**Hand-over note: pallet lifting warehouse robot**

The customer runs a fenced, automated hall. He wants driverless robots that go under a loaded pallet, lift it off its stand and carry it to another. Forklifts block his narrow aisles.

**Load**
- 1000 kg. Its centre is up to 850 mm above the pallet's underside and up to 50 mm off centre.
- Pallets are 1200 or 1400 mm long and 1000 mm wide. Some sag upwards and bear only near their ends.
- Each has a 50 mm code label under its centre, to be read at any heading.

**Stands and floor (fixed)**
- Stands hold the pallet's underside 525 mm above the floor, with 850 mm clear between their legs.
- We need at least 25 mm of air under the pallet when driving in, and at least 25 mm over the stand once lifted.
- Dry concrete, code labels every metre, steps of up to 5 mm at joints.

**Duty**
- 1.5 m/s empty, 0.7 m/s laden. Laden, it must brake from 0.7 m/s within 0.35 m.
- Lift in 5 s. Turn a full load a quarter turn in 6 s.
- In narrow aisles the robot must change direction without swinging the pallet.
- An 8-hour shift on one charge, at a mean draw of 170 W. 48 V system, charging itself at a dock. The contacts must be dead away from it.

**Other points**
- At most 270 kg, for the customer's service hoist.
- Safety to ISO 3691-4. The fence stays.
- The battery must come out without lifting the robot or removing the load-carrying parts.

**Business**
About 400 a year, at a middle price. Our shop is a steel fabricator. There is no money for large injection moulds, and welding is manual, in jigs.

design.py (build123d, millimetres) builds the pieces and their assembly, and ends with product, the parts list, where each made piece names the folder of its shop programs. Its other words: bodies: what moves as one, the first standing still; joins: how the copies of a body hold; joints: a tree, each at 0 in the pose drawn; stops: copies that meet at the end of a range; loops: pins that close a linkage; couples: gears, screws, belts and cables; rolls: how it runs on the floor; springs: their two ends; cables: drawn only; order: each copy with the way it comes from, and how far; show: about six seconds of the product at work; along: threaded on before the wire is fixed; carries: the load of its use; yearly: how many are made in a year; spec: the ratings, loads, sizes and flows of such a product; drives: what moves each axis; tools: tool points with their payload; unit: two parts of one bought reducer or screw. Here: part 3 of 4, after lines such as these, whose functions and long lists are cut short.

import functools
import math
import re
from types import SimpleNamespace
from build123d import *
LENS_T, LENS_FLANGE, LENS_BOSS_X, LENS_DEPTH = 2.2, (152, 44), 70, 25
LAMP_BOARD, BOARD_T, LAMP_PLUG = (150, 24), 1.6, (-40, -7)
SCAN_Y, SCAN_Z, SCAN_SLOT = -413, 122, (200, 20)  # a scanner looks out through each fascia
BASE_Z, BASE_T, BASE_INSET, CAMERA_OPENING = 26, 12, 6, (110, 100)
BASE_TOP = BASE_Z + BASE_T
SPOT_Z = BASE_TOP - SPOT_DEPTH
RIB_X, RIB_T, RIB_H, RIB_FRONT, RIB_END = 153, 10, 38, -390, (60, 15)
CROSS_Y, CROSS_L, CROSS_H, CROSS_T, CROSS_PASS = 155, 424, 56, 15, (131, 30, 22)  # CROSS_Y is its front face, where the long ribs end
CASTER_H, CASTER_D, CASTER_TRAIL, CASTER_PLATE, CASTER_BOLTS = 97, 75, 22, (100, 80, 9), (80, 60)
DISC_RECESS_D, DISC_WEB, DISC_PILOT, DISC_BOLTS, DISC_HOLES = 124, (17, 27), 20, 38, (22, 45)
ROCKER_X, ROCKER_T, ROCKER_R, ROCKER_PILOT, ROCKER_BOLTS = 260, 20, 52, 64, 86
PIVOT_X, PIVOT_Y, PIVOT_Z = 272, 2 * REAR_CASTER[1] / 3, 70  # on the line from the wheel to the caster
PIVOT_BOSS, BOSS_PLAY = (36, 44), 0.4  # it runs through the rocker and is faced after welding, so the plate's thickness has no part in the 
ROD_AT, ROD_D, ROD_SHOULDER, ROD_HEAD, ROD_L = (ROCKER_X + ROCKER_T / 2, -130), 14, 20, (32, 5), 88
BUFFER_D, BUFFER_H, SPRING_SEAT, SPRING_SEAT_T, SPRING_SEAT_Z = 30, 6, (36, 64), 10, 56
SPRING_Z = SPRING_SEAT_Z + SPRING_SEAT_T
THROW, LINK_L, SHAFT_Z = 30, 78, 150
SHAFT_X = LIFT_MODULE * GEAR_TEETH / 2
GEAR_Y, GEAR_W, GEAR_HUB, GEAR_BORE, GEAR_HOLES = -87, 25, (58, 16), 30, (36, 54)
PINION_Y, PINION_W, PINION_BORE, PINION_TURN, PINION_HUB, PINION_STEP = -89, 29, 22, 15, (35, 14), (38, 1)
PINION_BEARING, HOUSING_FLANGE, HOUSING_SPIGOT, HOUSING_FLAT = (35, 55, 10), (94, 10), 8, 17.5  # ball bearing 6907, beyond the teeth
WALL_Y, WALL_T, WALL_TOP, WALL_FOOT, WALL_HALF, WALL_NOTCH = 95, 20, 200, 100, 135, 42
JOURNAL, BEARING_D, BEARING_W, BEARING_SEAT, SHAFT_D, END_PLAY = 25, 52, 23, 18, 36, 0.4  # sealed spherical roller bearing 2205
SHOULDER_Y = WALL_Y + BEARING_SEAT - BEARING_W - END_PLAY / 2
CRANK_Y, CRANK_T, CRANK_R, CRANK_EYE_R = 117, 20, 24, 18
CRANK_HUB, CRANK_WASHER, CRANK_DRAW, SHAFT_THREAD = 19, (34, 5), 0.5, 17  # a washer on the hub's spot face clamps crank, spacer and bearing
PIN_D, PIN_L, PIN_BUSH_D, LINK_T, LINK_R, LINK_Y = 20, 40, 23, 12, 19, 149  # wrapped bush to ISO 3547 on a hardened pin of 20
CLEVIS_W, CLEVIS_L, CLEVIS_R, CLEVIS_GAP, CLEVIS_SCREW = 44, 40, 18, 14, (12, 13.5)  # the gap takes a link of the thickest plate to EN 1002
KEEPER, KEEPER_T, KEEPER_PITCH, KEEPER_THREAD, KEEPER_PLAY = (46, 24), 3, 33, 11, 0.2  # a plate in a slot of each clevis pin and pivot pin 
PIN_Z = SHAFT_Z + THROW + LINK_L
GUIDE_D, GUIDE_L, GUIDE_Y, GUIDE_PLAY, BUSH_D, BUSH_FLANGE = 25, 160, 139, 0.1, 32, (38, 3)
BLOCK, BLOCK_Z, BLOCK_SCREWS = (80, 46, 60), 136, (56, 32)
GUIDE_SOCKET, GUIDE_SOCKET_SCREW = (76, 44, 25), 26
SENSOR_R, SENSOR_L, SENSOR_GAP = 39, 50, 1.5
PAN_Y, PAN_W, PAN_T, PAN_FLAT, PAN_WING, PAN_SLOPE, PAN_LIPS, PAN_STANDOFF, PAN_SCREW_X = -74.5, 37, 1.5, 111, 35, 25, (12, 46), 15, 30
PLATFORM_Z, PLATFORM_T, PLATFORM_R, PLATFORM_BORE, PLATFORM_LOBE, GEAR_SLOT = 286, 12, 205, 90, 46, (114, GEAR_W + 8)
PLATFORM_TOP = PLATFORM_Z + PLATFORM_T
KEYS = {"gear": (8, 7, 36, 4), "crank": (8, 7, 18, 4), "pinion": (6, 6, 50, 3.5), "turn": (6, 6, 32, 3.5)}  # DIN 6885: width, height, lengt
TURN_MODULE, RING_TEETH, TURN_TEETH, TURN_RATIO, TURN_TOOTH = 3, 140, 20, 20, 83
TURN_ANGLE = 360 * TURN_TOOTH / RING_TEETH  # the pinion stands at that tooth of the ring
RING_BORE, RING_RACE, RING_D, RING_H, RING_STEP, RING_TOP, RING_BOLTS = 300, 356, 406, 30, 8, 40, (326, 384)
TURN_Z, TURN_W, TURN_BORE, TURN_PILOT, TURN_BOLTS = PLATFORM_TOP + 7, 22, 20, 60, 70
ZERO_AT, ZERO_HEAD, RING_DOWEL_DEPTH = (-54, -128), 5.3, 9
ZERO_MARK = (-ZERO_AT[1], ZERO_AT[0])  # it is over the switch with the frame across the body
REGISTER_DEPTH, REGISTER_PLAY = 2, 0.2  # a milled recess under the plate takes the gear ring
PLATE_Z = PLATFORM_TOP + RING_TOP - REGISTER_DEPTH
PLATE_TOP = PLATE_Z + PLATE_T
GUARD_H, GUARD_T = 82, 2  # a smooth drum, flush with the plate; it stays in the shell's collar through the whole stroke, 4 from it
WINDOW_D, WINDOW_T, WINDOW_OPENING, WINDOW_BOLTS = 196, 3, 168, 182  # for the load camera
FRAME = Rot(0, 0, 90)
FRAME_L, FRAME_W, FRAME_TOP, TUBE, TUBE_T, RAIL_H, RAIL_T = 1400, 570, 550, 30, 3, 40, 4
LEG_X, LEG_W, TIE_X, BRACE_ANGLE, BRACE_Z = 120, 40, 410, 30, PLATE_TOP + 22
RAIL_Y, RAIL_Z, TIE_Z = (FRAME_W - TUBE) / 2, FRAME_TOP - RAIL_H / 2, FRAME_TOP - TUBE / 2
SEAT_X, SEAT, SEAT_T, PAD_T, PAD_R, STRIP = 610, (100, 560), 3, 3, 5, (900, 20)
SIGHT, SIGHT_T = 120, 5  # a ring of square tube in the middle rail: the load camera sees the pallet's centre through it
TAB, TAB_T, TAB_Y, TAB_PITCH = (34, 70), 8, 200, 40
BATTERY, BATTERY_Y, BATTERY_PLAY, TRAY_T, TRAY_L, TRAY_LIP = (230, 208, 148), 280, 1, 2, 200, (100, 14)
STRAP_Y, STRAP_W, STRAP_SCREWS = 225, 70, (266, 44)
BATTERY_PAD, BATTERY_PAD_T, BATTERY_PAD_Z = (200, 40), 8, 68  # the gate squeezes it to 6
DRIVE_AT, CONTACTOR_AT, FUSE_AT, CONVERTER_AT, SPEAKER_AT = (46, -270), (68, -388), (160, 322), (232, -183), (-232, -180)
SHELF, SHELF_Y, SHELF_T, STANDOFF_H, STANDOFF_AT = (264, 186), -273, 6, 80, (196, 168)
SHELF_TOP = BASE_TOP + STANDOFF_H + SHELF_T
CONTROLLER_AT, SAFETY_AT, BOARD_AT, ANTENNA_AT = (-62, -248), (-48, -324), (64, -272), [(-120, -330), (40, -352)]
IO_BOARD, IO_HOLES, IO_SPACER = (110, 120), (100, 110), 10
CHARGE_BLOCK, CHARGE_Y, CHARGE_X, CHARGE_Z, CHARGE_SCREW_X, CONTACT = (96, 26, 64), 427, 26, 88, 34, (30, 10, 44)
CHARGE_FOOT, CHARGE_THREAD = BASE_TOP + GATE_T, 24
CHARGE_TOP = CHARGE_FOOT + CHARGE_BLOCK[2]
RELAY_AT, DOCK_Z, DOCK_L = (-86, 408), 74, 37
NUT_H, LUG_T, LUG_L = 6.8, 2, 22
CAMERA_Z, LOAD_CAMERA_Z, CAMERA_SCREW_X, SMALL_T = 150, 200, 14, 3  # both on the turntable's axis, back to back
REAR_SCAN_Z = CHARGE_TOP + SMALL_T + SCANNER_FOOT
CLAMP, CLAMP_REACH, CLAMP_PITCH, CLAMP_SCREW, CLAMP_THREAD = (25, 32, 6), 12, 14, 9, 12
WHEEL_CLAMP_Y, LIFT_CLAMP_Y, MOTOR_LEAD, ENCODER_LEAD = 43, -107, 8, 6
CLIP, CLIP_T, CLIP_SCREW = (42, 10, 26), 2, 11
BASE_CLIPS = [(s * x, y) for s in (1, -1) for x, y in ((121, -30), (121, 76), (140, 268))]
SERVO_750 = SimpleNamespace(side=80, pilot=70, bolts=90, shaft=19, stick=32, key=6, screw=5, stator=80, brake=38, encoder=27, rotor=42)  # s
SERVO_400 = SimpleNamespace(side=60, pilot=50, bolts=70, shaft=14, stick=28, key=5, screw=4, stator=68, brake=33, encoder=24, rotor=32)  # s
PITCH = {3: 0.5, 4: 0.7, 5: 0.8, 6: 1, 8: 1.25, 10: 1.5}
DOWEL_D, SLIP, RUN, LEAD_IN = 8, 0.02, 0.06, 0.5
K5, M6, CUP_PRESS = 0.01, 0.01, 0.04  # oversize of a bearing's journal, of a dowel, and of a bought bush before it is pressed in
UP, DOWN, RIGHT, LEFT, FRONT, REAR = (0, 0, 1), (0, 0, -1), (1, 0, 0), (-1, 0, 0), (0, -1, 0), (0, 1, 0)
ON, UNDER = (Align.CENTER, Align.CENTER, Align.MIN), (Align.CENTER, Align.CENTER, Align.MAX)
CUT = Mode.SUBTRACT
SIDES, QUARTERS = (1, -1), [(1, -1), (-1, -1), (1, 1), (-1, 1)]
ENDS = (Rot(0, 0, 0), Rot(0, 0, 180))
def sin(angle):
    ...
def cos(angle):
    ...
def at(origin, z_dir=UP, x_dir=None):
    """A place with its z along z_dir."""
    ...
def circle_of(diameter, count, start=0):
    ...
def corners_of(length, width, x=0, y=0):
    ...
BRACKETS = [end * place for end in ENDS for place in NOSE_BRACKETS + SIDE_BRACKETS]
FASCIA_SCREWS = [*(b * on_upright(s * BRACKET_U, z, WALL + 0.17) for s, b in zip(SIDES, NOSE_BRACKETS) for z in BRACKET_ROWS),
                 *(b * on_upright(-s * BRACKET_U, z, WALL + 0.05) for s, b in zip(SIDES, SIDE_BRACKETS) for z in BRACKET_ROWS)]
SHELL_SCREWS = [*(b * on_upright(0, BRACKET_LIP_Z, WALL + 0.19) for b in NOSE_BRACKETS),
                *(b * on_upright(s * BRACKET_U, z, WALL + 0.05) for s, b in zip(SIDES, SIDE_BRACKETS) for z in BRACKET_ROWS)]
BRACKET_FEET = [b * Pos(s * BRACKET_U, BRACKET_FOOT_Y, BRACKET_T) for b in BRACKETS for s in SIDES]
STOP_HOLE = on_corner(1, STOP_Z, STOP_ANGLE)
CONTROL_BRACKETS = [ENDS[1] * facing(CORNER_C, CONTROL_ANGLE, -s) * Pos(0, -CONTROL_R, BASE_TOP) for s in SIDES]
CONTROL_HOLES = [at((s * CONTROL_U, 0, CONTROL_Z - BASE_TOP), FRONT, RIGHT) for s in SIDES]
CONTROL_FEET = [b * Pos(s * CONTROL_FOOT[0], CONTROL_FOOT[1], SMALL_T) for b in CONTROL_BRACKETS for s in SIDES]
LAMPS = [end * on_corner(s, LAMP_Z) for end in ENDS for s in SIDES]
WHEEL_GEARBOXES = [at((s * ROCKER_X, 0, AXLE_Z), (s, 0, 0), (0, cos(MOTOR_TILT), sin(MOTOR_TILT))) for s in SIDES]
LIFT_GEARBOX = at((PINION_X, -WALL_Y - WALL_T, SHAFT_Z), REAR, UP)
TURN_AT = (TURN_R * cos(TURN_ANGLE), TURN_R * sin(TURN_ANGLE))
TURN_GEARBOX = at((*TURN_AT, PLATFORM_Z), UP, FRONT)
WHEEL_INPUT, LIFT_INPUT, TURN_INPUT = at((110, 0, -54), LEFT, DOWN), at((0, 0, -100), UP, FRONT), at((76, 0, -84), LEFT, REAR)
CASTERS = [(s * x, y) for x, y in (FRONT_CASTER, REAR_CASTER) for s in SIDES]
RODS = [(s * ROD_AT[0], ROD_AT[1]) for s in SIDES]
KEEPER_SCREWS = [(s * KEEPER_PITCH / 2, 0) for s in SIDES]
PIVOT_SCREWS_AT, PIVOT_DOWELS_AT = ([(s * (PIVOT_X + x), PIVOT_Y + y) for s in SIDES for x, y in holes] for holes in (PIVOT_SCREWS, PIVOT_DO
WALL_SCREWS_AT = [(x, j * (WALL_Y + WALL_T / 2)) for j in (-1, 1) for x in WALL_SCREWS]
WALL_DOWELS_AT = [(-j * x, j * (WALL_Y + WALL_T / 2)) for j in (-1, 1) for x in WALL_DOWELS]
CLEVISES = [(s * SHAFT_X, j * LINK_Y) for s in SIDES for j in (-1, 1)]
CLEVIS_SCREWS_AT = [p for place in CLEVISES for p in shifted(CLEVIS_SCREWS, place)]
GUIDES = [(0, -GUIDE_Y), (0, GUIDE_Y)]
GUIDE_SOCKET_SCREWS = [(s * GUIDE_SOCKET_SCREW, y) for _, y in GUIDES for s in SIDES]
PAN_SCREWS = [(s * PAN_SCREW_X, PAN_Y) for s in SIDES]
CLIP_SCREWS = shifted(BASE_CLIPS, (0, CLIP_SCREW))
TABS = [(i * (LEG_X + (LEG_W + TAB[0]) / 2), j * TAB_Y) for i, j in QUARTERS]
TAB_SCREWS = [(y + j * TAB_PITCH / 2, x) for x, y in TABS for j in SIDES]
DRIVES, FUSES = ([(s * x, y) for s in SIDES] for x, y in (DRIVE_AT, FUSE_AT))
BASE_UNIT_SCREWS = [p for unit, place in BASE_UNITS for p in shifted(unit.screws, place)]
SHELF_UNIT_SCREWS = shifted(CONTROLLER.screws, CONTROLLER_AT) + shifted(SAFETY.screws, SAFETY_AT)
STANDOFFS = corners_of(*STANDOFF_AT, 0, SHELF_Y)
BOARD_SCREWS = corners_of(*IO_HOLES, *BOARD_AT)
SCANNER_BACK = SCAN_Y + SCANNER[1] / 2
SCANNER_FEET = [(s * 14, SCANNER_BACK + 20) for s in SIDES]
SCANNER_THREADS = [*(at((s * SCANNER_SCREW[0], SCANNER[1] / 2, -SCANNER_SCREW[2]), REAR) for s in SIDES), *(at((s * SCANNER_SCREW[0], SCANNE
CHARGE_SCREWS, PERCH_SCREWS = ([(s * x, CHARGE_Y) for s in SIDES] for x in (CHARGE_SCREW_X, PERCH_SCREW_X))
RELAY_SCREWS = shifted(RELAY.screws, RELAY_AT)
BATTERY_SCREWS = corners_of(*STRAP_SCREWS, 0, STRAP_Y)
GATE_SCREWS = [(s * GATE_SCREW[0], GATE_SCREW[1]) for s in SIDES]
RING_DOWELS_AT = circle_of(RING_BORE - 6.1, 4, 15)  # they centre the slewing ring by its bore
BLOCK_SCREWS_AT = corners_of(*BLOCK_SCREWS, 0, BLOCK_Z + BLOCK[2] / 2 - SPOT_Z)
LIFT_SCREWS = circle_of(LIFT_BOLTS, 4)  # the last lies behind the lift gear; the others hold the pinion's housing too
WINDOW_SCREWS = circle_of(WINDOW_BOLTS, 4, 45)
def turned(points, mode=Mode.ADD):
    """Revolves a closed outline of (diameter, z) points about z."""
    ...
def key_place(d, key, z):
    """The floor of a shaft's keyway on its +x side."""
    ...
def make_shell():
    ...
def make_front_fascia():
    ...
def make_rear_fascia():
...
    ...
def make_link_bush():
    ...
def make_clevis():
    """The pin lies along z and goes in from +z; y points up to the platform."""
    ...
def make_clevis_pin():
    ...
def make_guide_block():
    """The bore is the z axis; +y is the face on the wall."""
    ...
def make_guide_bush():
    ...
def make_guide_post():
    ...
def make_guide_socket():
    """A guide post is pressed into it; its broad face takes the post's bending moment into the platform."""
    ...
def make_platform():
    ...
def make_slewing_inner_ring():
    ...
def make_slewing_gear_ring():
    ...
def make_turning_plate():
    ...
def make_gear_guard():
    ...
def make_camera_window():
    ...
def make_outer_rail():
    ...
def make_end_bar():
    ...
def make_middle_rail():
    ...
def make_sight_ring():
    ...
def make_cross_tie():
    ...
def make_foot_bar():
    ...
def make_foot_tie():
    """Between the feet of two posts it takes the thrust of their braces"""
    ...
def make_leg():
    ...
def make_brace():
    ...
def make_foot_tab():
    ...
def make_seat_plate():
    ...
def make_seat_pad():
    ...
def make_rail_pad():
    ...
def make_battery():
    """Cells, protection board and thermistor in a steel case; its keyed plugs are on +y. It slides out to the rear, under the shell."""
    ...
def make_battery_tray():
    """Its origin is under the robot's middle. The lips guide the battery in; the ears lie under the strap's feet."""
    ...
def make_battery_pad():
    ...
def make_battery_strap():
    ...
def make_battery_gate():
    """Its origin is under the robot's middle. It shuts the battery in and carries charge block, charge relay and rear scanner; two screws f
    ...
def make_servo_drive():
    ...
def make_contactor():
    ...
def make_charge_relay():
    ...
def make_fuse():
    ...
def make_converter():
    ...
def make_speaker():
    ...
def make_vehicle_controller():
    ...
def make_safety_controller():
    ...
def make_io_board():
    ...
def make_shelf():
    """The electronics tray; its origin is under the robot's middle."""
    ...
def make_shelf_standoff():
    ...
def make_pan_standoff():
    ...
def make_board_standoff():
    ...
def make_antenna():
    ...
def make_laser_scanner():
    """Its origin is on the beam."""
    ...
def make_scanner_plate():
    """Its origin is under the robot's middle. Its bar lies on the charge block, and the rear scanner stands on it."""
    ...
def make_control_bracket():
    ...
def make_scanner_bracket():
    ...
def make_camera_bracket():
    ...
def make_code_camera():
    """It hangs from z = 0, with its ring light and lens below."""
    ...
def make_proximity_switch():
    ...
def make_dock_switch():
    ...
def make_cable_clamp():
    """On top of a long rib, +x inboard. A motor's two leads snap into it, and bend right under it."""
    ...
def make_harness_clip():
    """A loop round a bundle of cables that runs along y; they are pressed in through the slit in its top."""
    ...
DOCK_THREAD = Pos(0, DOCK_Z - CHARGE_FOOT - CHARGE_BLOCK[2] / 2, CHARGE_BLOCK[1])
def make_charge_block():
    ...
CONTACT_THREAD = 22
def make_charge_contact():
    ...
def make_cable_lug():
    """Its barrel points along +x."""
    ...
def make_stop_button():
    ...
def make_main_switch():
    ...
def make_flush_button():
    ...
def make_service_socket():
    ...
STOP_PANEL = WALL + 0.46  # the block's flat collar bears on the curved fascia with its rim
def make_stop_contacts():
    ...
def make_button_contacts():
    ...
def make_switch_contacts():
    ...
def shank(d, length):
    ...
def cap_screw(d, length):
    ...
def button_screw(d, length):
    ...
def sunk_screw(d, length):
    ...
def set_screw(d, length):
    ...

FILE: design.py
def make_zero_mark():
    """A hexagon bolt, whose flat head is the zero switch's target."""
    with BuildPart() as part:
        turned(shank(8, 8) + [(8, 0), (0, 0)])
        with BuildSketch():
            RegularPolygon(6.5, 6, major_radius=False)
        extrude(amount=ZERO_HEAD)
    return part.part


def make_lamp_screw():
    with BuildPart() as part:
        turned([(0, -9.5), (0.6, -9.5), (2.9, -7.2), (2.9, 0), (5.5, 0), (5.5, 1.4), (3.6, 2.4), (0, 2.4)])
    return part.part


@functools.cache
def dowel(d, length):
    with BuildPart() as part:
        Cylinder(d / 2, length, align=ON)
        chamfer(part.edges().filter_by(GeomType.CIRCLE), min(d / 10, 1))
    return part.part


def nut(d, across, height):
    with BuildPart() as part:
        with BuildSketch():
            RegularPolygon(across / 2, 6, major_radius=False)
            Circle(d / 2, mode=CUT)
        extrude(amount=height)
    return part.part


@functools.cache
def parallel_key(name):
    width, height, length, _ = KEYS[name]
    with BuildPart() as part:
        with BuildSketch():
            if name == "crank":
                Rectangle(length, width)
            else:
                SlotOverall(length, width)
        extrude(amount=height)
    return part.part


def make_bearing_inner_ring():
    return ring(33.6, JOURNAL, BEARING_W)


def make_bearing_outer_ring():
    return ring(BEARING_D, 34, BEARING_W)


def ball_track(d, play):
    """One ring of the pinion's bearing, from its seat d to the track."""
    with BuildPart() as part:
        turned([(d, 0), (d, PINION_BEARING[2]), *((size + play, PINION_BEARING[2] / 2 + z) for size, z in ((42, PINION_BEARING[2] / 2), (42, 3), (48, 0), (42, -3), (42, -PINION_BEARING[2] / 2)))])
    return part.part


def make_pinion_bearing_inner_ring():
    return ball_track(PINION_BEARING[0], -0.1)


def make_pinion_bearing_outer_ring():
    return ball_track(PINION_BEARING[1], 0.1)


# Places of the copies. Of two, the first is the right or the front one; the pallet frame's tubes count in its own axes
WHEELS = [box * Pos(0, 0, WHEEL_FACE - DISC_WEB[0]) for box in WHEEL_GEARBOXES]
WHEEL_MOTORS = [box * WHEEL_INPUT for box in WHEEL_GEARBOXES]
LIFT_MOTOR, TURN_MOTOR = LIFT_GEARBOX * LIFT_INPUT, TURN_GEARBOX * TURN_INPUT
LIFT_OUTPUT = LIFT_GEARBOX * Rot(0, 0, PINION_TURN)
TURN_OUTPUT = Pos(*TURN_AT, PLATFORM_Z) * Rot(0, 0, TURN_ANGLE + 180 + 180 / TURN_TEETH)
PIVOTS = [Pos(s * PIVOT_X, PIVOT_Y, SPOT_Z) * end for s, end in zip(SIDES, ENDS)]
PIVOT_AXES = [pivot * at((0, 0, PIVOT_H), RIGHT) for pivot in PIVOTS]
PIVOT_HALF = PIVOT_BOSS[1] / 2
WALLS = [end * at((0, -WALL_Y, SPOT_Z), FRONT, RIGHT) for end in ENDS]
SHAFTS = [at((s * SHAFT_X, 0, SHAFT_Z), REAR, DOWN) for s in SIDES]
SHAFT_ENDS = [shaft * flip for shaft in SHAFTS for flip in (Rot(180, 0, 0), Rot(0, 0, 0))]
CRANKS = [end * Pos(0, 0, CRANK_Y + CRANK_T) * Rot(180, 0, 0) for end in SHAFT_ENDS]
CRANK_WASHERS = [end * Pos(0, 0, CRANK_Y + CRANK_HUB) for end in SHAFT_ENDS]
LINKS = [at((x, y - LINK_T / 2, SHAFT_Z + THROW), REAR, UP) for x, y in CLEVISES]
CLEVIS_PLACES = [Pos(x, y, PIN_Z) * ENDS[y > 0] * at((0, 0, 0), FRONT, RIGHT) for x, y in CLEVISES]
KEEPERS = [*(pivot * PIVOT_FACE for pivot in PIVOTS), *(clevis * Pos(0, 0, CLEVIS_L / 2) for clevis in CLEVIS_PLACES)]
BLOCKS = [end * Pos(0, -GUIDE_Y, BLOCK_Z) for end in ENDS]
STOP_BUTTONS = [end * STOP_HOLE for end in ENDS]  # front right and rear left: one can be reached from either end and either side
MAIN_SWITCH, RESET_BUTTON, SERVICE_SOCKET, RELEASE_BUTTON = (bracket * hole for bracket in CONTROL_BRACKETS for hole in CONTROL_HOLES)
CAMERAS = [Pos(0, 0, CAMERA_Z), at((0, 0, LOAD_CAMERA_Z), DOWN, RIGHT)]
CAMERA_BRACKETS = [at((0, WALL_Y, CAMERA_Z), UP, LEFT), at((0, WALL_Y, LOAD_CAMERA_Z), DOWN, RIGHT)]
SCANNERS = [end * Pos(0, SCAN_Y, z) for end, z in zip(ENDS, (SCAN_Z, REAR_SCAN_Z))]
CONTACTS = [at((s * CHARGE_X, CHARGE_Y + CHARGE_BLOCK[1] / 2, CHARGE_Z), REAR, (s, 0, 0)) for s in SIDES]
DOCK_SWITCH = at((0, CHARGE_Y + CHARGE_BLOCK[1] / 2, DOCK_Z), REAR)
SENSORS = [*(at((-x, CRANK_Y - SENSOR_GAP, z), REAR) for x, z in LIFT_SENSORS), at((*ZERO_AT, PLATE_Z + REGISTER_DEPTH - ZERO_HEAD - SENSOR_GAP))]
SENSOR_NUTS = [*(at((-x, WALL_Y, z), FRONT) for x, z in LIFT_SENSORS), Pos(*ZERO_AT, PLATFORM_TOP), DOCK_SWITCH * at((0, 0, -CHARGE_BLOCK[1]), DOWN)]
RIB_TOP = BASE_TOP + RIB_H
CLAMPS = [(RIB_X, WHEEL_CLAMP_Y), (-RIB_X, WHEEL_CLAMP_Y), (-RIB_X, LIFT_CLAMP_Y)]
LUGS = [contact * at((0, 0, -CHARGE_BLOCK[1] - NUT_H), DOWN, RIGHT) for contact in CONTACTS]
FOOT_Z = PLATE_TOP + TUBE / 2


def from_above(points, z):
    return [Pos(x, y, z) for x, y in points]


def from_below(points, z):
    return [at((x, y, z), DOWN) for x, y in points]


def motor_screws(motor, servo):
    return [motor * p for p in from_below(circle_of(servo.bolts, 4, 45), -8)]


def key_top(d, key):
    return d / 2 - key[3] + key[1]


def copies(piece, places):
    return [place * piece for place in places]


if __name__ == "__main__":
    stator, rotor, brake, encoder = make_stator_750(), make_rotor_750(), make_brake_750(), make_encoder_750()
    camera, button, contacts, fuse = make_code_camera(), make_flush_button(), make_button_contacts(), make_fuse()
    assembly = Compound(children=[
        Pos(0, 0, BASE_Z) * make_base_plate(),  # Base plate-1
        *copies(make_long_rib(), [at((s * RIB_X - RIB_T / 2, 0, BASE_TOP), RIGHT, REAR) for s in SIDES]),  # Long rib
        at((0, CROSS_Y + CROSS_T, BASE_TOP), FRONT, RIGHT) * make_cross_rib(),  # Cross rib-1
        *copies(make_caster_pot(), from_above(CASTERS[:2], BASE_TOP)),  # Caster pot
        *copies(make_pot_lid(), from_above(CASTERS[:2], CASTER_H)),  # Pot lid
        *copies(make_caster_plate(), from_above(CASTERS, 0)),  # Caster plate
        *copies(make_caster_fork(), from_above(CASTERS, 0)),  # Caster fork
        *copies(make_caster_wheel(), [at((x, y + CASTER_TRAIL, CASTER_D / 2), RIGHT) for x, y in CASTERS]),  # Caster wheel
        *copies(button_screw(8, 20), from_below([p for c in CASTERS for p in corners_of(*CASTER_BOLTS, *c)], CASTER_H - CASTER_PLATE[2])),  # Caster screw

        *copies(make_rocker(), [at((x, 0, 0), RIGHT, REAR) for x in (ROCKER_X, -ROCKER_X - ROCKER_T)]),  # Rocker
        *copies(make_pivot_boss(), [axis * Pos(0, 0, -PIVOT_HALF) for axis in PIVOT_AXES]),  # Pivot boss
        *copies(make_caster_seat(), from_above(CASTERS[2:], CASTER_H)),  # Caster seat
        *copies(make_spring_seat(), from_above(RODS, SPRING_SEAT_Z)),  # Spring seat
        *copies(make_pivot_bush(), [axis * Rot(flip, 0, 0) * Pos(0, 0, PIVOT_HALF) for axis in PIVOT_AXES for flip in (0, 180)]),  # Pivot bush
        *copies(make_pivot_bracket(), PIVOTS),  # Pivot bracket
        *copies(dowel(6 + M6, 20), from_above(PIVOT_DOWELS_AT, SPOT_Z - 10)),  # Pivot dowel
        *copies(sunk_screw(8, 30), from_below(PIVOT_SCREWS_AT, BASE_Z)),  # Base screw
        *copies(make_pivot_pin(), KEEPERS[:2]),  # Pivot pin
        *copies(make_pin_keeper(), KEEPERS),  # Pin keeper
        *copies(button_screw(5, 12), [keeper * p for keeper in KEEPERS for p in from_above(KEEPER_SCREWS, KEEPER_T)]),  # Keeper screw
        *copies(make_wheel_gearbox(), WHEEL_GEARBOXES),  # Wheel gearbox
        *copies(make_wheel_gearbox_input(), WHEEL_MOTORS),  # Wheel gearbox input
        *copies(make_wheel_gearbox_output(), WHEEL_GEARBOXES),  # Wheel gearbox output
        *copies(cap_screw(8, 35), [box * p for box in WHEEL_GEARBOXES for p in from_above(circle_of(ROCKER_BOLTS, 4, 45), ROCKER_T)]),  # Wheel gearbox screw
        *copies(stator, WHEEL_MOTORS),  # Wheel motor stator
        *copies(rotor, WHEEL_MOTORS),  # Wheel motor rotor
        *copies(brake, WHEEL_MOTORS),  # Wheel motor brake
        *copies(encoder, WHEEL_MOTORS),  # Wheel motor encoder
        *copies(cap_screw(5, 16), [p for motor in (*WHEEL_MOTORS, LIFT_MOTOR) for p in motor_screws(motor, SERVO_750)]),  # Motor screw
        *copies(make_wheel_disc(), WHEELS),  # Wheel disc
        *copies(make_tyre(), WHEELS),  # Tyre
        *copies(cap_screw(6, 20), [wheel * p for wheel in WHEELS for p in from_above(circle_of(DISC_BOLTS, 8), DISC_WEB[1])]),  # Wheel screw
        *copies(make_guide_rod(), from_above(RODS, BASE_TOP)),  # Guide rod
        *copies(make_buffer_ring(), from_above(RODS, BASE_TOP)),  # Buffer ring
        *copies(make_spring(), from_above(RODS, SPRING_Z)),  # Spring
        *copies(cap_screw(8, 100), from_above(RODS, BASE_TOP + ROD_L)),  # Guide rod screw

        WALLS[0] * make_front_wall(),  # Front wall-1
        WALLS[1] * make_rear_wall(),  # Rear wall-1
        *copies(dowel(DOWEL_D + M6, 20), from_above(WALL_DOWELS_AT, SPOT_Z - 10)),  # Wall dowel
        *copies(sunk_screw(10, 30), from_below(WALL_SCREWS_AT, BASE_Z)),  # Wall screw
        LIFT_GEARBOX * make_lift_gearbox(),  # Lift gearbox-1
        LIFT_MOTOR * make_lift_gearbox_input(),  # Lift gearbox input-1
        LIFT_OUTPUT * make_lift_gearbox_output(),  # Lift gearbox output-1
        LIFT_GEARBOX * Pos(*LIFT_SCREWS[3], WALL_T) * cap_screw(6, 30),  # Lift gearbox screw-1
        LIFT_MOTOR * stator,  # Lift motor stator-1
        LIFT_MOTOR * rotor,  # Lift motor rotor-1
        LIFT_MOTOR * brake,  # Lift motor brake-1
        LIFT_MOTOR * encoder,  # Lift motor encoder-1
        LIFT_OUTPUT * key_place(*LIFT_KEY) * parallel_key("pinion"),  # Lift pinion key-1
        LIFT_OUTPUT * Pos(0, 0, LIFT_SEAT) * make_lift_pinion(),  # Lift pinion-1
        LIFT_OUTPUT * Pos(0, 0, LIFT_TIP - PINION_BEARING[2]) * make_pinion_bearing_inner_ring(),  # Pinion bearing inner ring-1
        LIFT_OUTPUT * Pos(0, 0, LIFT_TIP - PINION_BEARING[2]) * make_pinion_bearing_outer_ring(),  # Pinion bearing outer ring-1
        LIFT_GEARBOX * Pos(0, 0, WALL_T) * make_pinion_housing(),  # Pinion housing-1
        *copies(cap_screw(6, 40), [LIFT_GEARBOX * p for p in from_above(LIFT_SCREWS[:3], WALL_T + HOUSING_FLANGE[1])]),  # Pinion housing screw

        *copies(make_end_washer(), [LIFT_OUTPUT * Pos(0, 0, LIFT_TIP), TURN_OUTPUT * Pos(0, 0, TURN_TIP)]),  # End washer
        LIFT_OUTPUT * Pos(0, 0, LIFT_TIP + SMALL_T) * button_screw(6, 16),  # Lift pinion screw-1
        *copies(make_pan_standoff(), from_above(PAN_SCREWS, BASE_TOP)),  # Pan standoff
        Pos(0, PAN_Y, BASE_TOP + PAN_STANDOFF) * make_gear_pan(),  # Gear pan-1
        *copies(button_screw(5, 12), from_above(PAN_SCREWS, BASE_TOP + PAN_STANDOFF + PAN_T)),  # Pan screw
        *copies(make_lift_shaft(), SHAFTS),  # Lift shaft
        *copies(parallel_key("gear"), [shaft * key_place(*SHAFT_KEYS[0]) for shaft in SHAFTS]),  # Gear key
        *copies(make_lift_gear(), [shaft * Pos(0, 0, GEAR_Y) for shaft in SHAFTS]),  # Lift gear
        *copies(set_screw(6, 8), [shaft * at((key_top(GEAR_BORE, KEYS["gear"]) + 8, 0, HUB_END - GEAR_HUB[1] / 2), RIGHT) for shaft in SHAFTS]),  # Gear set screw
        *copies(make_bearing_inner_ring(), [end * Pos(0, 0, SHOULDER_Y) for end in SHAFT_ENDS]),  # Shaft bearing inner ring
        *copies(make_bearing_outer_ring(), [end * Pos(0, 0, SHOULDER_Y) for end in SHAFT_ENDS]),  # Shaft bearing outer ring
        *copies(make_crank_spacer(), [end * Pos(0, 0, SHOULDER_Y + BEARING_W) for end in SHAFT_ENDS]),  # Crank spacer
        *copies(parallel_key("crank"), [shaft * key_place(*key) for shaft in SHAFTS for key in SHAFT_KEYS[1:]]),  # Crank key
        *copies(make_crank(), CRANKS),  # Crank
        *copies(set_screw(6, 8), [crank * at((key_top(JOURNAL, KEYS["crank"]) + 8, 0, CRANK_T / 2), RIGHT) for crank in CRANKS]),  # Crank set screw
        *copies(make_crank_washer(), CRANK_WASHERS),  # Crank washer
        *copies(sunk_screw(8, 20), [washer * Pos(0, 0, CRANK_WASHER[1]) for washer in CRANK_WASHERS]),  # Crank screw
        *copies(dowel(PIN_D, PIN_L), [end * Pos(-THROW, 0, CRANK_Y) for end in SHAFT_ENDS]),  # Crank pin
        *copies(set_screw(6, 8), [crank * at((-THROW - PIN_D / 2 - 8, 0, CRANK_T / 2), LEFT) for crank in CRANKS]),  # Crank pin screw
        *copies(make_link(), LINKS),  # Link
        *copies(make_link_bush(), [link * Pos(x, 0, 0) for link in LINKS for x in (0, LINK_L)]),  # Link bush
        *copies(make_clevis(), CLEVIS_PLACES),  # Clevis
        *copies(make_clevis_pin(), KEEPERS[2:]),  # Clevis pin
        *copies(sunk_screw(8, 20), from_above(CLEVIS_SCREWS_AT, PLATFORM_TOP - 0.2)),  # Clevis screw
        *copies(make_guide_block(), BLOCKS),  # Guide block
        *copies(make_guide_bush(), [block * Pos(0, 0, BLOCK[2]) for block in BLOCKS]),  # Guide bush
        *copies(cap_screw(8, 40), [wall * p for wall in WALLS for p in from_above(BLOCK_SCREWS_AT, WALL_T + 24)]),  # Guide block screw
        *copies(make_guide_post(), from_above(GUIDES, PLATFORM_Z - GUIDE_L)),  # Guide post
        *copies(cap_screw(10, 30), from_above(GUIDES, PLATFORM_TOP)),  # Guide post screw
        *copies(make_guide_socket(), from_above(GUIDES, PLATFORM_Z - GUIDE_SOCKET[2])),  # Guide socket
        *copies(cap_screw(8, 30), from_above(GUIDE_SOCKET_SCREWS, PLATFORM_TOP)),  # Guide socket screw
        Pos(0, 0, PLATFORM_Z) * make_platform(),  # Platform-1
        *copies(dowel(6 + M6, 20), from_above(RING_DOWELS_AT, PLATFORM_TOP - RING_DOWEL_DEPTH + 1)),  # Ring dowel
        *copies(make_proximity_switch(), SENSORS),  # Proximity switch
        *copies(nut(8, 13, 4), SENSOR_NUTS),  # Switch nut

        TURN_GEARBOX * make_turn_gearbox(),  # Turn gearbox-1
        TURN_MOTOR * make_turn_gearbox_input(),  # Turn gearbox input-1
        TURN_OUTPUT * make_turn_gearbox_output(),  # Turn gearbox output-1
        *copies(button_screw(6, 20), [TURN_GEARBOX * p for p in from_above(circle_of(TURN_BOLTS, 4, 45), PLATFORM_T)]),  # Turn gearbox screw
        TURN_MOTOR * make_stator_400(),  # Turn motor stator-1
        TURN_MOTOR * make_rotor_400(),  # Turn motor rotor-1
        TURN_MOTOR * make_brake_400(),  # Turn motor brake-1
        TURN_MOTOR * make_encoder_400(),  # Turn motor encoder-1
        *copies(cap_screw(4, 16), motor_screws(TURN_MOTOR, SERVO_400)),  # Turn motor screw
        TURN_OUTPUT * key_place(*TURN_KEY) * parallel_key("turn"),  # Turn pinion key-1
        TURN_OUTPUT * Pos(0, 0, TURN_SEAT) * make_turn_pinion(),  # Turn pinion-1
        TURN_OUTPUT * Pos(0, 0, TURN_TIP + SMALL_T) * button_screw(6, 16),  # Turn pinion screw-1
        Pos(0, 0, PLATFORM_TOP) * make_slewing_inner_ring(),  # Slewing inner ring-1
        Pos(0, 0, PLATFORM_TOP) * make_slewing_gear_ring(),  # Slewing gear ring-1
        *copies(cap_screw(8, 30), from_above(circle_of(RING_BOLTS[0], 8), PLATFORM_TOP + RING_H - 10)),  # Slewing ring screw
        Pos(0, 0, PLATE_Z) * make_turning_plate(),  # Turning plate-1
        Pos(0, 0, PLATE_Z - GUARD_H) * make_gear_guard(),  # Gear guard-1
        at((*ZERO_MARK, PLATE_Z + REGISTER_DEPTH), DOWN) * make_zero_mark(),  # Zero mark screw-1
        Pos(0, 0, PLATE_TOP) * make_camera_window(),  # Camera window-1
        *copies(button_screw(4, 10), from_above(WINDOW_SCREWS, PLATE_TOP + WINDOW_T)),  # Window screw
        *copies(button_screw(8, 20), from_above(circle_of(RING_BOLTS[1], 8, 22.5), PLATE_TOP)),  # Turning plate screw

        *copies(make_foot_bar(), [FRAME * at((s * LEG_X, -RAIL_Y, FOOT_Z), RIGHT, REAR) for s in SIDES]),  # Foot bar
        *copies(make_foot_tie(), [FRAME * Pos(LEG_W / 2 - LEG_X, j * RAIL_Y, FOOT_Z) for j in (-1, 1)]),  # Foot tie
        *copies(make_leg(), [FRAME * at((i * LEG_X, j * RAIL_Y, FOOT_Z), (j, 0, 0), UP) for i, j in QUARTERS]),  # Frame post
        *copies(make_foot_tab(), [FRAME * Pos(x, y, PLATE_TOP) * ENDS[x < 0] for x, y in TABS]),  # Foot tab
        *copies(make_outer_rail(), [FRAME * end * Pos((TUBE - FRAME_L) / 2, -RAIL_Y, RAIL_Z) for end in ENDS]),  # Outer rail
        *copies(make_end_bar(), [FRAME * end * at(((FRAME_L - TUBE) / 2, -RAIL_Y, RAIL_Z), UP, REAR) for end in ENDS]),  # End bar
        *copies(make_middle_rail(), [FRAME * end * Pos(SIGHT / 2, 0, TIE_Z) for end in ENDS]),  # Middle rail
        Pos(0, 0, FRAME_TOP - TUBE) * make_sight_ring(),  # Sight ring-1
        *copies(make_cross_tie(), [FRAME * end * at((s * x, TUBE / 2, TIE_Z), UP, REAR) for end in ENDS for s in SIDES for x in (LEG_X, TIE_X)]),  # Cross tie
        *copies(make_brace(), [FRAME * end * at((LEG_X + LEG_W / 2, j * RAIL_Y, BRACE_Z), FRONT, (cos(BRACE_ANGLE), 0, sin(BRACE_ANGLE))) for end in ENDS for j in SIDES]),  # Brace
        *copies(make_seat_plate(), [FRAME * Pos(s * SEAT_X, 0, FRAME_TOP) for s in SIDES]),  # Seat plate
        *copies(make_seat_pad(), [FRAME * Pos(s * SEAT_X, 0, FRAME_TOP + SEAT_T) for s in SIDES]),  # Seat pad
        *copies(make_rail_pad(), [FRAME * Pos(0, j * RAIL_Y, FRAME_TOP) for j in (-1, 1)]),  # Rail pad
        *copies(cap_screw(8, 16), from_above(TAB_SCREWS, PLATE_TOP + TAB_T)),  # Frame screw

        Pos(0, 0, BASE_TOP) * make_battery_tray(),  # Battery tray-1
        Pos(0, BATTERY_Y, BASE_TOP + TRAY_T) * make_battery(),  # Battery-1
        Pos(0, STRAP_Y, BASE_TOP + TRAY_T) * make_battery_strap(),  # Battery strap-1
        at((0, CROSS_Y + CROSS_T, BATTERY_PAD_Z), REAR, RIGHT) * make_battery_pad(),  # Battery pad-1
        *copies(button_screw(6, 12), from_above(BATTERY_SCREWS, BASE_TOP + 2 * TRAY_T)),  # Battery screw
        *copies(make_servo_drive(), from_above(DRIVES, BASE_TOP)),  # Servo drive
        Pos(*CONTACTOR_AT, BASE_TOP) * make_contactor(),  # Contactor-1
        Pos(*FUSES[0], BASE_TOP) * fuse,  # Main fuse-1
        Pos(*FUSES[1], BASE_TOP) * fuse,  # Charge fuse-1
        Pos(*CONVERTER_AT, BASE_TOP) * make_converter(),  # Converter-1
        Pos(*SPEAKER_AT, BASE_TOP) * make_speaker(),  # Speaker-1
        *copies(cap_screw(4, 10), from_above(BASE_UNIT_SCREWS, BASE_TOP + 4)),  # Unit screw
        *copies(make_shelf_standoff(), from_above(STANDOFFS, BASE_TOP)),  # Tray standoff
        Pos(0, 0, SHELF_TOP - SHELF_T) * make_shelf(),  # Electronics tray-1
        *copies(button_screw(5, 12), from_above(STANDOFFS, SHELF_TOP)),  # Tray screw
        Pos(*CONTROLLER_AT, SHELF_TOP) * make_vehicle_controller(),  # Vehicle controller-1
        Pos(*SAFETY_AT, SHELF_TOP) * make_safety_controller(),  # Safety controller-1
        *copies(cap_screw(4, 10), from_above(SHELF_UNIT_SCREWS, SHELF_TOP + 4)),  # Controller screw
        *copies(make_board_standoff(), from_above(BOARD_SCREWS, SHELF_TOP)),  # Board standoff
        Pos(*BOARD_AT, SHELF_TOP + IO_SPACER) * make_io_board(),  # Distribution board-1
        *copies(button_screw(3, 6), from_above(BOARD_SCREWS, SHELF_TOP + IO_SPACER + BOARD_T)),  # Board screw
        *copies(make_antenna(), from_above(ANTENNA_AT, SHELF_TOP)),  # Antenna
        Pos(0, SCANNER_BACK, BASE_TOP) * make_scanner_bracket(),  # Scanner bracket-1
        *copies(make_laser_scanner(), SCANNERS),  # Laser scanner
        *copies(cap_screw(4, 10), [scanner * hole * Pos(0, 0, SMALL_T) for scanner, holes in zip(SCANNERS, (SCANNER_THREADS[:2], SCANNER_THREADS[2:])) for hole in holes]),  # Scanner screw
        Pos(0, 0, CHARGE_TOP) * make_scanner_plate(),  # Scanner plate-1
        *copies(cap_screw(5, 16), from_above(PERCH_SCREWS, CHARGE_TOP + SMALL_T)),  # Scanner plate screw
        *copies(button_screw(5, 12), from_above(SCANNER_FEET, BASE_TOP + SMALL_T)),  # Scanner bracket screw
        *copies(make_camera_bracket(), CAMERA_BRACKETS),  # Camera bracket
        CAMERAS[0] * camera,  # Floor code camera-1
        CAMERAS[1] * camera,  # Load camera-1
        *copies(cap_screw(4, 10), [place * Pos(s * CAMERA_SCREW_X, 0, SMALL_T) for place in CAMERAS for s in SIDES]),  # Camera screw
        *copies(cap_screw(5, 16), [at((x, WALL_Y - SMALL_T, z), FRONT) for x, z in CAMERA_SCREWS]),  # Camera bracket screw
        Pos(0, 0, BASE_TOP) * make_battery_gate(),  # Battery gate-1
        *copies(button_screw(6, 16), from_above(GATE_SCREWS, CHARGE_FOOT)),  # Gate screw
        at((0, CHARGE_Y + CHARGE_BLOCK[1] / 2, CHARGE_FOOT + CHARGE_BLOCK[2] / 2), FRONT, RIGHT) * make_charge_block(),  # Charge block-1
        *copies(sunk_screw(6, 25), from_below(CHARGE_SCREWS, BASE_TOP)),  # Charge block screw
        *copies(make_charge_contact(), CONTACTS),  # Charge contact
        *copies(nut(8, 13, NUT_H), [lug * Pos(0, 0, z) for z in (-NUT_H, LUG_T) for lug in LUGS]),  # Contact nut
        *copies(make_cable_lug(), LUGS),  # Cable lug
        DOCK_SWITCH * make_dock_switch(),  # Dock switch-1
        Pos(*RELAY_AT, CHARGE_FOOT) * make_charge_relay(),  # Charge relay-1
        *copies(cap_screw(4, 8), from_above(RELAY_SCREWS, CHARGE_FOOT + 4)),  # Relay screw
        *copies(make_cable_clamp(), [at((x, y, RIB_TOP + CLAMP[2]), DOWN, LEFT) if x > 0 else Pos(x, y, RIB_TOP) for x, y in CLAMPS]),  # Cable clamp
        *copies(cap_screw(4, 16), from_above([(x, y + j * CLAMP_SCREW) for x, y in CLAMPS for j in SIDES], RIB_TOP + CLAMP[2])),  # Cable clamp screw
        *copies(make_harness_clip(), from_above(BASE_CLIPS, BASE_TOP)),  # Harness clip
        *copies(button_screw(4, 10), from_above(CLIP_SCREWS, BASE_TOP + CLIP_T)),  # Clip screw

        *copies(make_cover_bracket(), BRACKETS),  # Cover bracket
        *copies(button_screw(5, 12), BRACKET_FEET),  # Cover bracket screw
        make_front_fascia(),  # Front fascia-1
        ENDS[1] * make_rear_fascia(),  # Rear fascia-1
        *copies(make_safety_edge(), ENDS),  # Safety edge
        *copies(make_lamp_lens(), LAMPS),  # Lamp lens
        *copies(make_lamp_board(), [lamp * Pos(0, 0, -LENS_DEPTH - BOARD_T) for lamp in LAMPS]),  # Lamp board
        *copies(make_lamp_screw(), [lamp * at((s * LENS_BOSS_X, 0, -LENS_DEPTH - BOARD_T), DOWN) for lamp in LAMPS for s in SIDES]),  # Lamp screw
        *copies(make_stop_button(), STOP_BUTTONS),  # Emergency stop button
        *copies(make_stop_contacts(), STOP_BUTTONS),  # Stop contact block
        *copies(make_control_bracket(), CONTROL_BRACKETS),  # Control bracket
        *copies(button_screw(5, 12), CONTROL_FEET),  # Control bracket screw
        MAIN_SWITCH * make_main_switch(),  # Main switch-1
        MAIN_SWITCH * make_switch_contacts(),  # Main switch body-1
        RELEASE_BUTTON * button,  # Brake release button-1
        RELEASE_BUTTON * contacts,  # Brake release contact block-1
        RESET_BUTTON * button,  # Reset button-1
        RESET_BUTTON * contacts,  # Reset contact block-1
        SERVICE_SOCKET * make_service_socket(),  # Service socket-1
        SERVICE_SOCKET * contacts,  # Service socket body-1
        *copies(button_screw(4, 8), [end * p for end in ENDS for p in FASCIA_SCREWS]),  # Fascia screw
        *copies(make_shell(), ENDS),  # Shell
        *copies(button_screw(4, 8), [end * p for end in ENDS for p in SHELL_SCREWS]),  # Shell screw
    ])


def named(name, first=1, last=None):
    return [f"{name}-{k}" for k in range(first, (last or first) + 1)]


def share(name, count, k):
    """The k-th lot of count copies."""
    return named(name, count * (k - 1) + 1, count * k)


def nth(k, *names):
    return [f"{name}-{k}" for name in names]


def made(name, material, finish):
    return {name: {"folder": name.lower().replace(" ", "_"), "material": material, "finish": finish}}


def unit(name, material, finish, grams, threads=()):
    return {"bought": name, "material": material, "finish": finish, "grams": grams, "threads": list(threads)}


def thread(d, place, depth, male=False, pitch=None):
    return {"male": male, "d": d, "pitch": pitch or PITCH[d], "from": list(place.position), "to": list((place * Pos(0, 0, -depth)).position)}


def motor_threads(servo, place):
    return [thread(servo.screw, place * p, 12) for p in from_below(circle_of(servo.bolts, 4, 45), 0)]


def motor_pieces(role, name, grams):
    looks = (("stator", "black paint", 0.5), ("rotor", "steel", 0.25), ("brake", "dark grey paint", 0.21), ("encoder", "red plastic", 0.04))
    return {f"{role} motor {part}": unit(name, "aluminium 6061-T6" if part == "encoder" else "mild steel S235", finish, round(grams * portion)) for part, finish, portion in looks}


def motor(role, k=1):
    return nth(k, *(f"{role} motor {part}" for part in ("stator", "brake", "encoder", "rotor")))


def gearbox(role, k=1):
    return nth(k, f"{role} gearbox", f"{role} gearbox input", f"{role} gearbox output")


def way(place, direction=UP):
    return [round(v, 6) for v in (place * Pos(direction)).position - place.position]


def put(names, direction=UP, travel=60):
    return {"put": [names] if isinstance(names, str) else names, "from": list(direction), "travel": travel}


def group(name, *steps):
    return {"group": name, "steps": list(steps)}


def first(*names):
    return {"put": list(names)}


def each(names, places, travel=20, direction=UP):
    return [put(name, way(place, direction), travel) for name, place in zip(names, places)]


def gear_motor(name, role, k, place, screws):
    return group(name, first(*gearbox(role, k)), put(motor(role, k), way(place, DOWN), 50), put(screws, way(place, DOWN), 170))


def hinge(name, on, moves, point, axis, **more):
    return {"name": name, "type": "hinge", "on": on, "moves": moves, "at": list(point), "axis": list(axis), **more}


S355, S235, ALU, BLACK, PLATED = "structural steel S355", "mild steel S235", "aluminium 6061-T6", "black paint", "zinc steel"
FRAME_GREY, GEAR_STEEL = "#55585c paint", "case-hardening steel 16MnCr5"
MOTOR_750 = "servo motor 48 V 750 W, 2.39 N m rated, 3000 rpm, flange 80, with 3.2 N m spring brake and 17-bit absolute encoder"
MOTOR_400 = "servo motor 48 V 400 W, 1.27 N m rated, 3000 rpm, flange 60, with 1.5 N m spring brake and 17-bit absolute encoder"
WHEEL_GEAR = "right-angle planetary gearbox 20:1, size 90, sealed flange output for 500 kg wheel load"
LIFT_GEAR = "planetary gearbox 50:1, size 90, IP65, with long keyed shaft"
TURN_GEAR = "right-angle planetary gearbox 20:1, size 80"
CASTER = "low twin-wheel swivel caster 75 mm for driven vehicles, antistatic polyurethane, 600 kg at 6 km/h"
SLEWING = "four-point ball slewing ring bearing 300 x 426 x 40, sealed, with grease nipple, 140 outer teeth of module 3"
SHAFT_BEARING = "sealed spherical roller bearing 25 x 52 x 23, static load 44 kN"
PINION_BALLS = "sealed ball bearing 6907, 35 x 55 x 10"
CAMERA = "code camera with ring light, 24 V 4 W"
STOP = "emergency stop button 22 mm, low head, two opening contacts, plug-in terminals, 24 V"
RELEASE = "latching flush push button 22 mm, two changeover contacts, 24 V 5 A"
RESET = "flush push button 22 mm, one closing contact, 24 V"
SERVICE = "keyed two-pole panel socket 22 mm, 24 V 5 A, with fuse and blocking diode"
ISOLATOR = "rotary battery isolator switch 22 mm, 48 V 100 A"
# Screws that clamp metal go in with thread lock; those in the covers and the charge block have a polyamide patch, which doesn't crack plastics
SCREWS = {
    "ISO4762 M4x8": ("Relay screw",), "ISO4762 M4x10": ("Unit screw", "Controller screw", "Scanner screw", "Camera screw"), "ISO4762 M4x16": ("Turn motor screw", "Cable clamp screw"),
    "ISO4762 M5x16": ("Motor screw", "Camera bracket screw", "Scanner plate screw"), "ISO4762 M6x20": ("Wheel screw",), "ISO4762 M6x30": ("Lift gearbox screw",), "ISO4762 M6x40": ("Pinion housing screw",),
    "ISO4762 M8x16": ("Frame screw",), "ISO4762 M8x30": ("Guide socket screw", "Slewing ring screw"), "ISO4762 M8x35": ("Wheel gearbox screw",), "ISO4762 M8x40": ("Guide block screw",),
    "ISO4762 M8x100": ("Guide rod screw",), "ISO4762 M10x30": ("Guide post screw",), "ISO4017 M8x8": ("Zero mark screw",),
    "ISO7380 M3x6": ("Board screw",), "ISO7380 M4x8": ("Fascia screw", "Shell screw"), "ISO7380 M4x10": ("Window screw", "Clip screw"),
    "ISO7380 M5x12": ("Tray screw", "Scanner bracket screw", "Cover bracket screw", "Control bracket screw", "Pan screw", "Keeper screw"), "ISO7380 M6x12": ("Battery screw",),
    "ISO7380 M6x16": ("Lift pinion screw", "Turn pinion screw", "Gate screw"), "ISO7380 M6x20": ("Turn gearbox screw",), "ISO7380 M8x20": ("Caster screw", "Turning plate screw"),
    "ISO10642 M6x25": ("Charge block screw",), "ISO10642 M8x20": ("Clevis screw", "Crank screw"), "ISO10642 M8x30": ("Base screw",), "ISO10642 M10x30": ("Wall screw",),
    "ISO4026 M6x8": ("Gear set screw", "Crank set screw", "Crank pin screw"), "TAPPING 2.9x9.5": ("Lamp screw",), "ISO4032 M8": ("Contact nut",),
    "ISO2338 6x20": ("Pivot dowel", "Ring dowel"), "ISO2338 8x20": ("Wall dowel",),
}
FRAME_TUBES = {"Foot bar": 2, "Foot tie": 2, "Frame post": 4, "Outer rail": 2, "End bar": 2, "Middle rail": 2, "Sight ring": 1, "Cross tie": 8, "Brace": 4}
PIECES = {
    **made("Base plate", S355, FRAME_GREY), **made("Long rib", S355, FRAME_GREY), **made("Cross rib", S355, FRAME_GREY), **made("Caster pot", S355, FRAME_GREY), **made("Pot lid", S355, FRAME_GREY),
    **made("Rocker", S355, FRAME_GREY), **made("Pivot boss", S355, FRAME_GREY), **made("Caster seat", S355, FRAME_GREY), **made("Spring seat", S355, FRAME_GREY), **made("Pivot bracket", "steel C45", "blackened steel"),
    **made("Wheel disc", ALU, "aluminium"), **made("Tyre", "TPU", "#c8742c rubber"),
    **made("Buffer ring", "rubber NBR", "black rubber"), **made("Guide rod", "steel C45", PLATED), **made("Spring", "spring steel", "blackened steel"),
    **made("Front wall", ALU, "aluminium"), **made("Rear wall", ALU, "aluminium"), **made("Lift pinion", GEAR_STEEL, "steel"), **made("Lift gear", GEAR_STEEL, "steel"), **made("Turn pinion", GEAR_STEEL, "steel"),
    **made("End washer", S235, PLATED), **made("Lift shaft", "alloy steel 42CrMo4", "steel"), **made("Crank spacer", "steel C45", "blackened steel"), **made("Crank", S355, "blackened steel"), **made("Link", S355, "blackened steel"),
    **made("Clevis", "steel C45", "blackened steel"), **made("Guide block", ALU, "aluminium"), **made("Guide socket", S355, "blackened steel"), **made("Guide post", "hardened shaft steel", "steel"), **made("Platform", S355, FRAME_GREY),
    **made("Pivot pin", GEAR_STEEL, "steel"), **made("Clevis pin", GEAR_STEEL, "steel"), **made("Pin keeper", S235, PLATED), **made("Crank washer", S355, "blackened steel"),
    **made("Pinion housing", ALU, "aluminium"), **made("Gear pan", "steel DC01", PLATED),
    **made("Turning plate", S355, "#303236 paint"), **made("Gear guard", S235, "#303236 paint"), **made("Camera window", "PC", "clear"),
    **{name: spec for tube_name in FRAME_TUBES for name, spec in made(tube_name, S355, BLACK).items()},
    **made("Foot tab", S355, BLACK), **made("Seat plate", S235, BLACK), **made("Seat pad", "rubber NBR", "#8e9094 rubber"), **made("Rail pad", "rubber NBR", "black rubber"),
    **made("Battery tray", "steel DC01", PLATED), **made("Battery strap", "steel DC01", PLATED), **made("Battery pad", "foam", "black rubber"), **made("Electronics tray", "aluminium 5052-H32", "aluminium"),
    **made("Scanner bracket", "steel DC01", PLATED), **made("Scanner plate", "steel DC01", PLATED), **made("Camera bracket", "steel DC01", PLATED), **made("Cover bracket", S235, PLATED), **made("Control bracket", "steel DC01", PLATED), **made("Battery gate", S235, PLATED),
    **made("Cable clamp", "acetal (POM)", "black plastic"), **made("Charge block", "acetal (POM)", "black plastic"), **made("Charge contact", "copper", "silver"),
    **made("Distribution board", "FR4", "green"), **made("Lamp board", "FR4", "white"),
    **made("Front fascia", "ABS", "#15171c plastic"), **made("Rear fascia", "ABS", "#15171c plastic"), **made("Shell", "ABS", "#f2f2f4 plastic"), **made("Lamp lens", "PC", "#38a8ff plastic"),
    **{name: {"bought": size} for size, names in SCREWS.items() for name in names},
    "Fascia screw": {"bought": "ISO7380 M4x8", "finish": "blackened steel"},
    "Frame screw": {"bought": "ISO4762 M8x16", "finish": "blackened steel"},
    "Turning plate screw": {"bought": "ISO7380 M8x20", "finish": "blackened steel"},
    "Caster plate": unit(CASTER, S235, PLATED, 680),
    "Caster fork": unit(CASTER, S235, PLATED, 520),
    "Caster wheel": unit(CASTER, "PA6", "#c8742c plastic", 480),
    "Wheel gearbox": unit(WHEEL_GEAR, ALU, "aluminium", 3200, motor_threads(SERVO_750, WHEEL_INPUT) + [thread(8, p, 18) for p in from_above(circle_of(ROCKER_BOLTS, 4, 45), 0)]),
    "Wheel gearbox input": unit(WHEEL_GEAR, GEAR_STEEL, "steel", 200),
    "Wheel gearbox output": unit(WHEEL_GEAR, GEAR_STEEL, "steel", 1800, [thread(6, p, 13) for p in from_above(circle_of(DISC_BOLTS, 8), WHEEL_FACE)]),
    "Lift gearbox": unit(LIFT_GEAR, ALU, "aluminium", 2500, motor_threads(SERVO_750, LIFT_INPUT) + [thread(6, p, 13) for p in from_above(LIFT_SCREWS, 0)]),
    "Lift gearbox input": unit(LIFT_GEAR, GEAR_STEEL, "steel", 140),
    "Lift gearbox output": unit(LIFT_GEAR, GEAR_STEEL, "steel", 1050, [thread(6, Pos(0, 0, LIFT_TIP - 0.5), 16)]),
    "Turn gearbox": unit(TURN_GEAR, ALU, "aluminium", 2700, motor_threads(SERVO_400, TURN_INPUT) + [thread(6, p, 11) for p in from_above(circle_of(TURN_BOLTS, 4, 45), 0)]),
    "Turn gearbox input": unit(TURN_GEAR, GEAR_STEEL, "steel", 100),
    "Turn gearbox output": unit(TURN_GEAR, GEAR_STEEL, "steel", 850, [thread(6, Pos(0, 0, TURN_TIP - 0.5), 16)]),
    **motor_pieces("Wheel", MOTOR_750, 3300), **motor_pieces("Lift", MOTOR_750, 3300), **motor_pieces("Turn", MOTOR_400, 1700),
    "Slewing inner ring": unit(SLEWING, "alloy steel 42CrMo4", "blackened steel", 6000),
    "Slewing gear ring": unit(SLEWING, "alloy steel 42CrMo4", "steel", 8900, [thread(8, p, 16) for p in from_above(circle_of(RING_BOLTS[1], 8, 22.5), RING_TOP)]),
    "Shaft bearing inner ring": unit(SHAFT_BEARING, "bearing steel 100Cr6", "steel", 70),
    "Shaft bearing outer ring": unit(SHAFT_BEARING, "bearing steel 100Cr6", "steel", 160),
    "Pinion bearing inner ring": unit(PINION_BALLS, "bearing steel 100Cr6", "steel", 28),
    "Pinion bearing outer ring": unit(PINION_BALLS, "bearing steel 100Cr6", "steel", 50),
    "Link bush": unit("maintenance-free wrapped plain bearing bush, PTFE lined, 20 x 23 x 12", "phosphor bronze", "bronze", 10),
    "Pivot bush": unit("maintenance-free wrapped plain bearing bush with flange, PTFE lined, 20 x 23 x 16.5", "phosphor bronze", "bronze", 16),
    "Guide bush": unit("self-lubricating flanged bronze bush with graphite plugs, 25 x 32 x 63", "phosphor bronze", "bronze", 170),
    "Crank pin": unit("hardened dowel pin 20 h6 x 40", "bearing steel 100Cr6", "steel", 98),

    **{name: unit("parallel key DIN 6885 {} {} x {} x {}".format("B" if key == "crank" else "A", *KEYS[key]), "steel C45", "steel", round(math.prod(KEYS[key][:3]) * 0.007)) for name, key in
       (("Gear key", "gear"), ("Crank key", "crank"), ("Lift pinion key", "pinion"), ("Turn pinion key", "turn"))},
    "Battery": unit("lithium iron phosphate battery 48 V 30 Ah, 60 A and 120 A for 10 s, with protection board, thermistor, RS485 and keyed plugs", S235, "#2b4f8c paint", 15000),
    "Servo drive": unit("two-axis servo drive 24 to 70 V, 30 A an axis, 90 A peak, with supply current limit, brake outputs, brake release input, encoder output, CANopen and safe torque off", ALU, BLACK, 650),
    "Contactor": unit("DC contactor 48 V 100 A with precharge, coil 24 V 3 W", "PA6-GF30 V0", "black plastic", 190),
    "Main fuse": unit("bolt-down fuse 58 V 80 A in its holder", "PA6-GF30 V0", "red plastic", 50),
    "Charge fuse": unit("bolt-down fuse 58 V 30 A in its holder", "PA6-GF30 V0", "red plastic", 50),
    "Charge relay": unit("sealed DC power relay 60 V 40 A, normally open, coil 24 V 2 W with diode, keyed plugs", "PA6-GF30 V0", "black plastic", 70),
    "Dock switch": unit("magnetic reed switch M8 x 1, range 20 mm, closing, 24 V 0.5 A", "PA6-GF30 V0", "black plastic", 5, [thread(8, Pos(0, 0, 0), DOCK_L - 6, True, 1)]),
    "Converter": unit("DC-DC converter 48 V to 24 V 200 W, fused input", ALU, "aluminium", 380),
    "Speaker": unit("warning sounder 24 V 2 W", "ABS", "black plastic", 70),
    "Vehicle controller": unit("vehicle controller 24 V 15 W with inertial sensor and wireless LAN", ALU, "#3c4450 paint", 480),
    "Safety controller": unit("two-channel safety controller with speed monitor and safe coded messages over CAN, 24 V 4 W", "PA6-GF30 V0", "yellow plastic", 150),
    "Laser scanner": unit("obstacle laser scanner 24 V 4 W", ALU, BLACK, 170, [thread(4, place, 10) for place in SCANNER_THREADS]),
    **{name: unit(CAMERA, ALU, "#2b4f8c paint", 190, [thread(4, Pos(s * CAMERA_SCREW_X, 0, 0), 10) for s in SIDES]) for name in ("Floor code camera", "Load camera")},
    "Proximity switch": unit("inductive proximity switch M8 x 1, range 3 mm, 24 V", "stainless steel 304", "steel", 14, [thread(8, Pos(0, 0, 0), SENSOR_L - 6, True, 1)]),
    "Switch nut": unit("thin lock nut M8 x 1", "stainless steel 304", "steel", 3, [thread(8, Pos(0, 0, 4), 4, False, 1)]),
    "Cable lug": unit("tinned tubular cable lug 6 mm2, M8", "copper", "silver", 5),
    "Antenna": unit("wireless LAN stub antenna 2.4 and 5 GHz, M6 stud", "ABS", "black plastic", 14, [thread(6, Pos(0, 0, 0), 6, True)]),
    "Tray standoff": unit("hexagon standoff M5 x 80, male and female", S235, PLATED, 52, [thread(5, Pos(0, 0, 0), 8, True), thread(5, Pos(0, 0, STANDOFF_H), 12)]),
    "Board standoff": unit("hexagon standoff M3 x 10, male and female", "brass C360", "brass", 2, [thread(3, Pos(0, 0, 0), 5, True), thread(3, Pos(0, 0, IO_SPACER), 7.2)]),
    "Pan standoff": unit("hexagon standoff M5 x 15, male and female", S235, PLATED, 6, [thread(5, Pos(0, 0, 0), 8, True), thread(5, Pos(0, 0, PAN_STANDOFF), 12)]),
    "Harness clip": unit("screw-down harness clip for a bundle of 38 x 22", "PA6", "black plastic", 3),
    "Safety edge": unit("self-adhesive hollow contact safety edge 32 x 25, with a plug on its lead, 24 V", "rubber EPDM", "black rubber", 520),
    "Emergency stop button": unit(STOP, "PA6", "red plastic", 25, [thread(22, Pos(0, 0, 0), 22, True, 1.5)]),
    "Stop contact block": unit(STOP, "PA6", "black plastic", 30, [thread(22, Pos(0, 0, -STOP_PANEL), 22, False, 1.5)]),
    **{name: unit(kind, "PA6", f"{colour} plastic", 15, [thread(22, Pos(0, 0, 0), 22, True, 1.5)])
       for name, kind, colour in (("Brake release button", RELEASE, "black"), ("Reset button", RESET, "blue"), ("Service socket", SERVICE, "black"))},
    **{name: unit(kind, "PA6", "black plastic", 30, [thread(22, Pos(0, 0, -SMALL_T), 22, False, 1.5)])
       for name, kind in (("Brake release contact block", RELEASE), ("Reset contact block", RESET), ("Service socket body", SERVICE))},
    "Main switch": unit(ISOLATOR, "PA6", "black plastic", 25, [thread(22, Pos(0, 0, 0), 22, True, 1.5)]),
    "Main switch body": unit(ISOLATOR, "PA6", "dark grey plastic", 110, [thread(22, Pos(0, 0, -SMALL_T), 22, False, 1.5)]),
}
PIECES["Charge contact"]["threads"] = [thread(8, Pos(0, 0, CONTACT_THREAD - CONTACT[2]), CONTACT_THREAD, True)]
PIECES["Charge block"]["threads"] = [thread(8, DOCK_THREAD, CHARGE_BLOCK[1], pitch=1)]
PIECES["Rear wall"]["threads"] = [thread(8, Pos(x, z - SPOT_Z, WALL_T), WALL_T, pitch=1) for x, z in LIFT_SENSORS]
PIECES["Platform"]["threads"] = [thread(8, Pos(*ZERO_AT, PLATFORM_T), PLATFORM_T, pitch=1)]

HANDS = ((1, "right"), (2, "left"))
CORNERS = ((1, "front right"), (2, "front left"), (3, "rear right"), (4, "rear left"))
PALLET_FRAME = [copy for name, count in FRAME_TUBES.items() for copy in named(name, 1, count)] + named("Foot tab", 1, 4) + named("Seat plate", 1, 2)
PADS = named("Seat pad", 1, 2) + named("Rail pad", 1, 2)
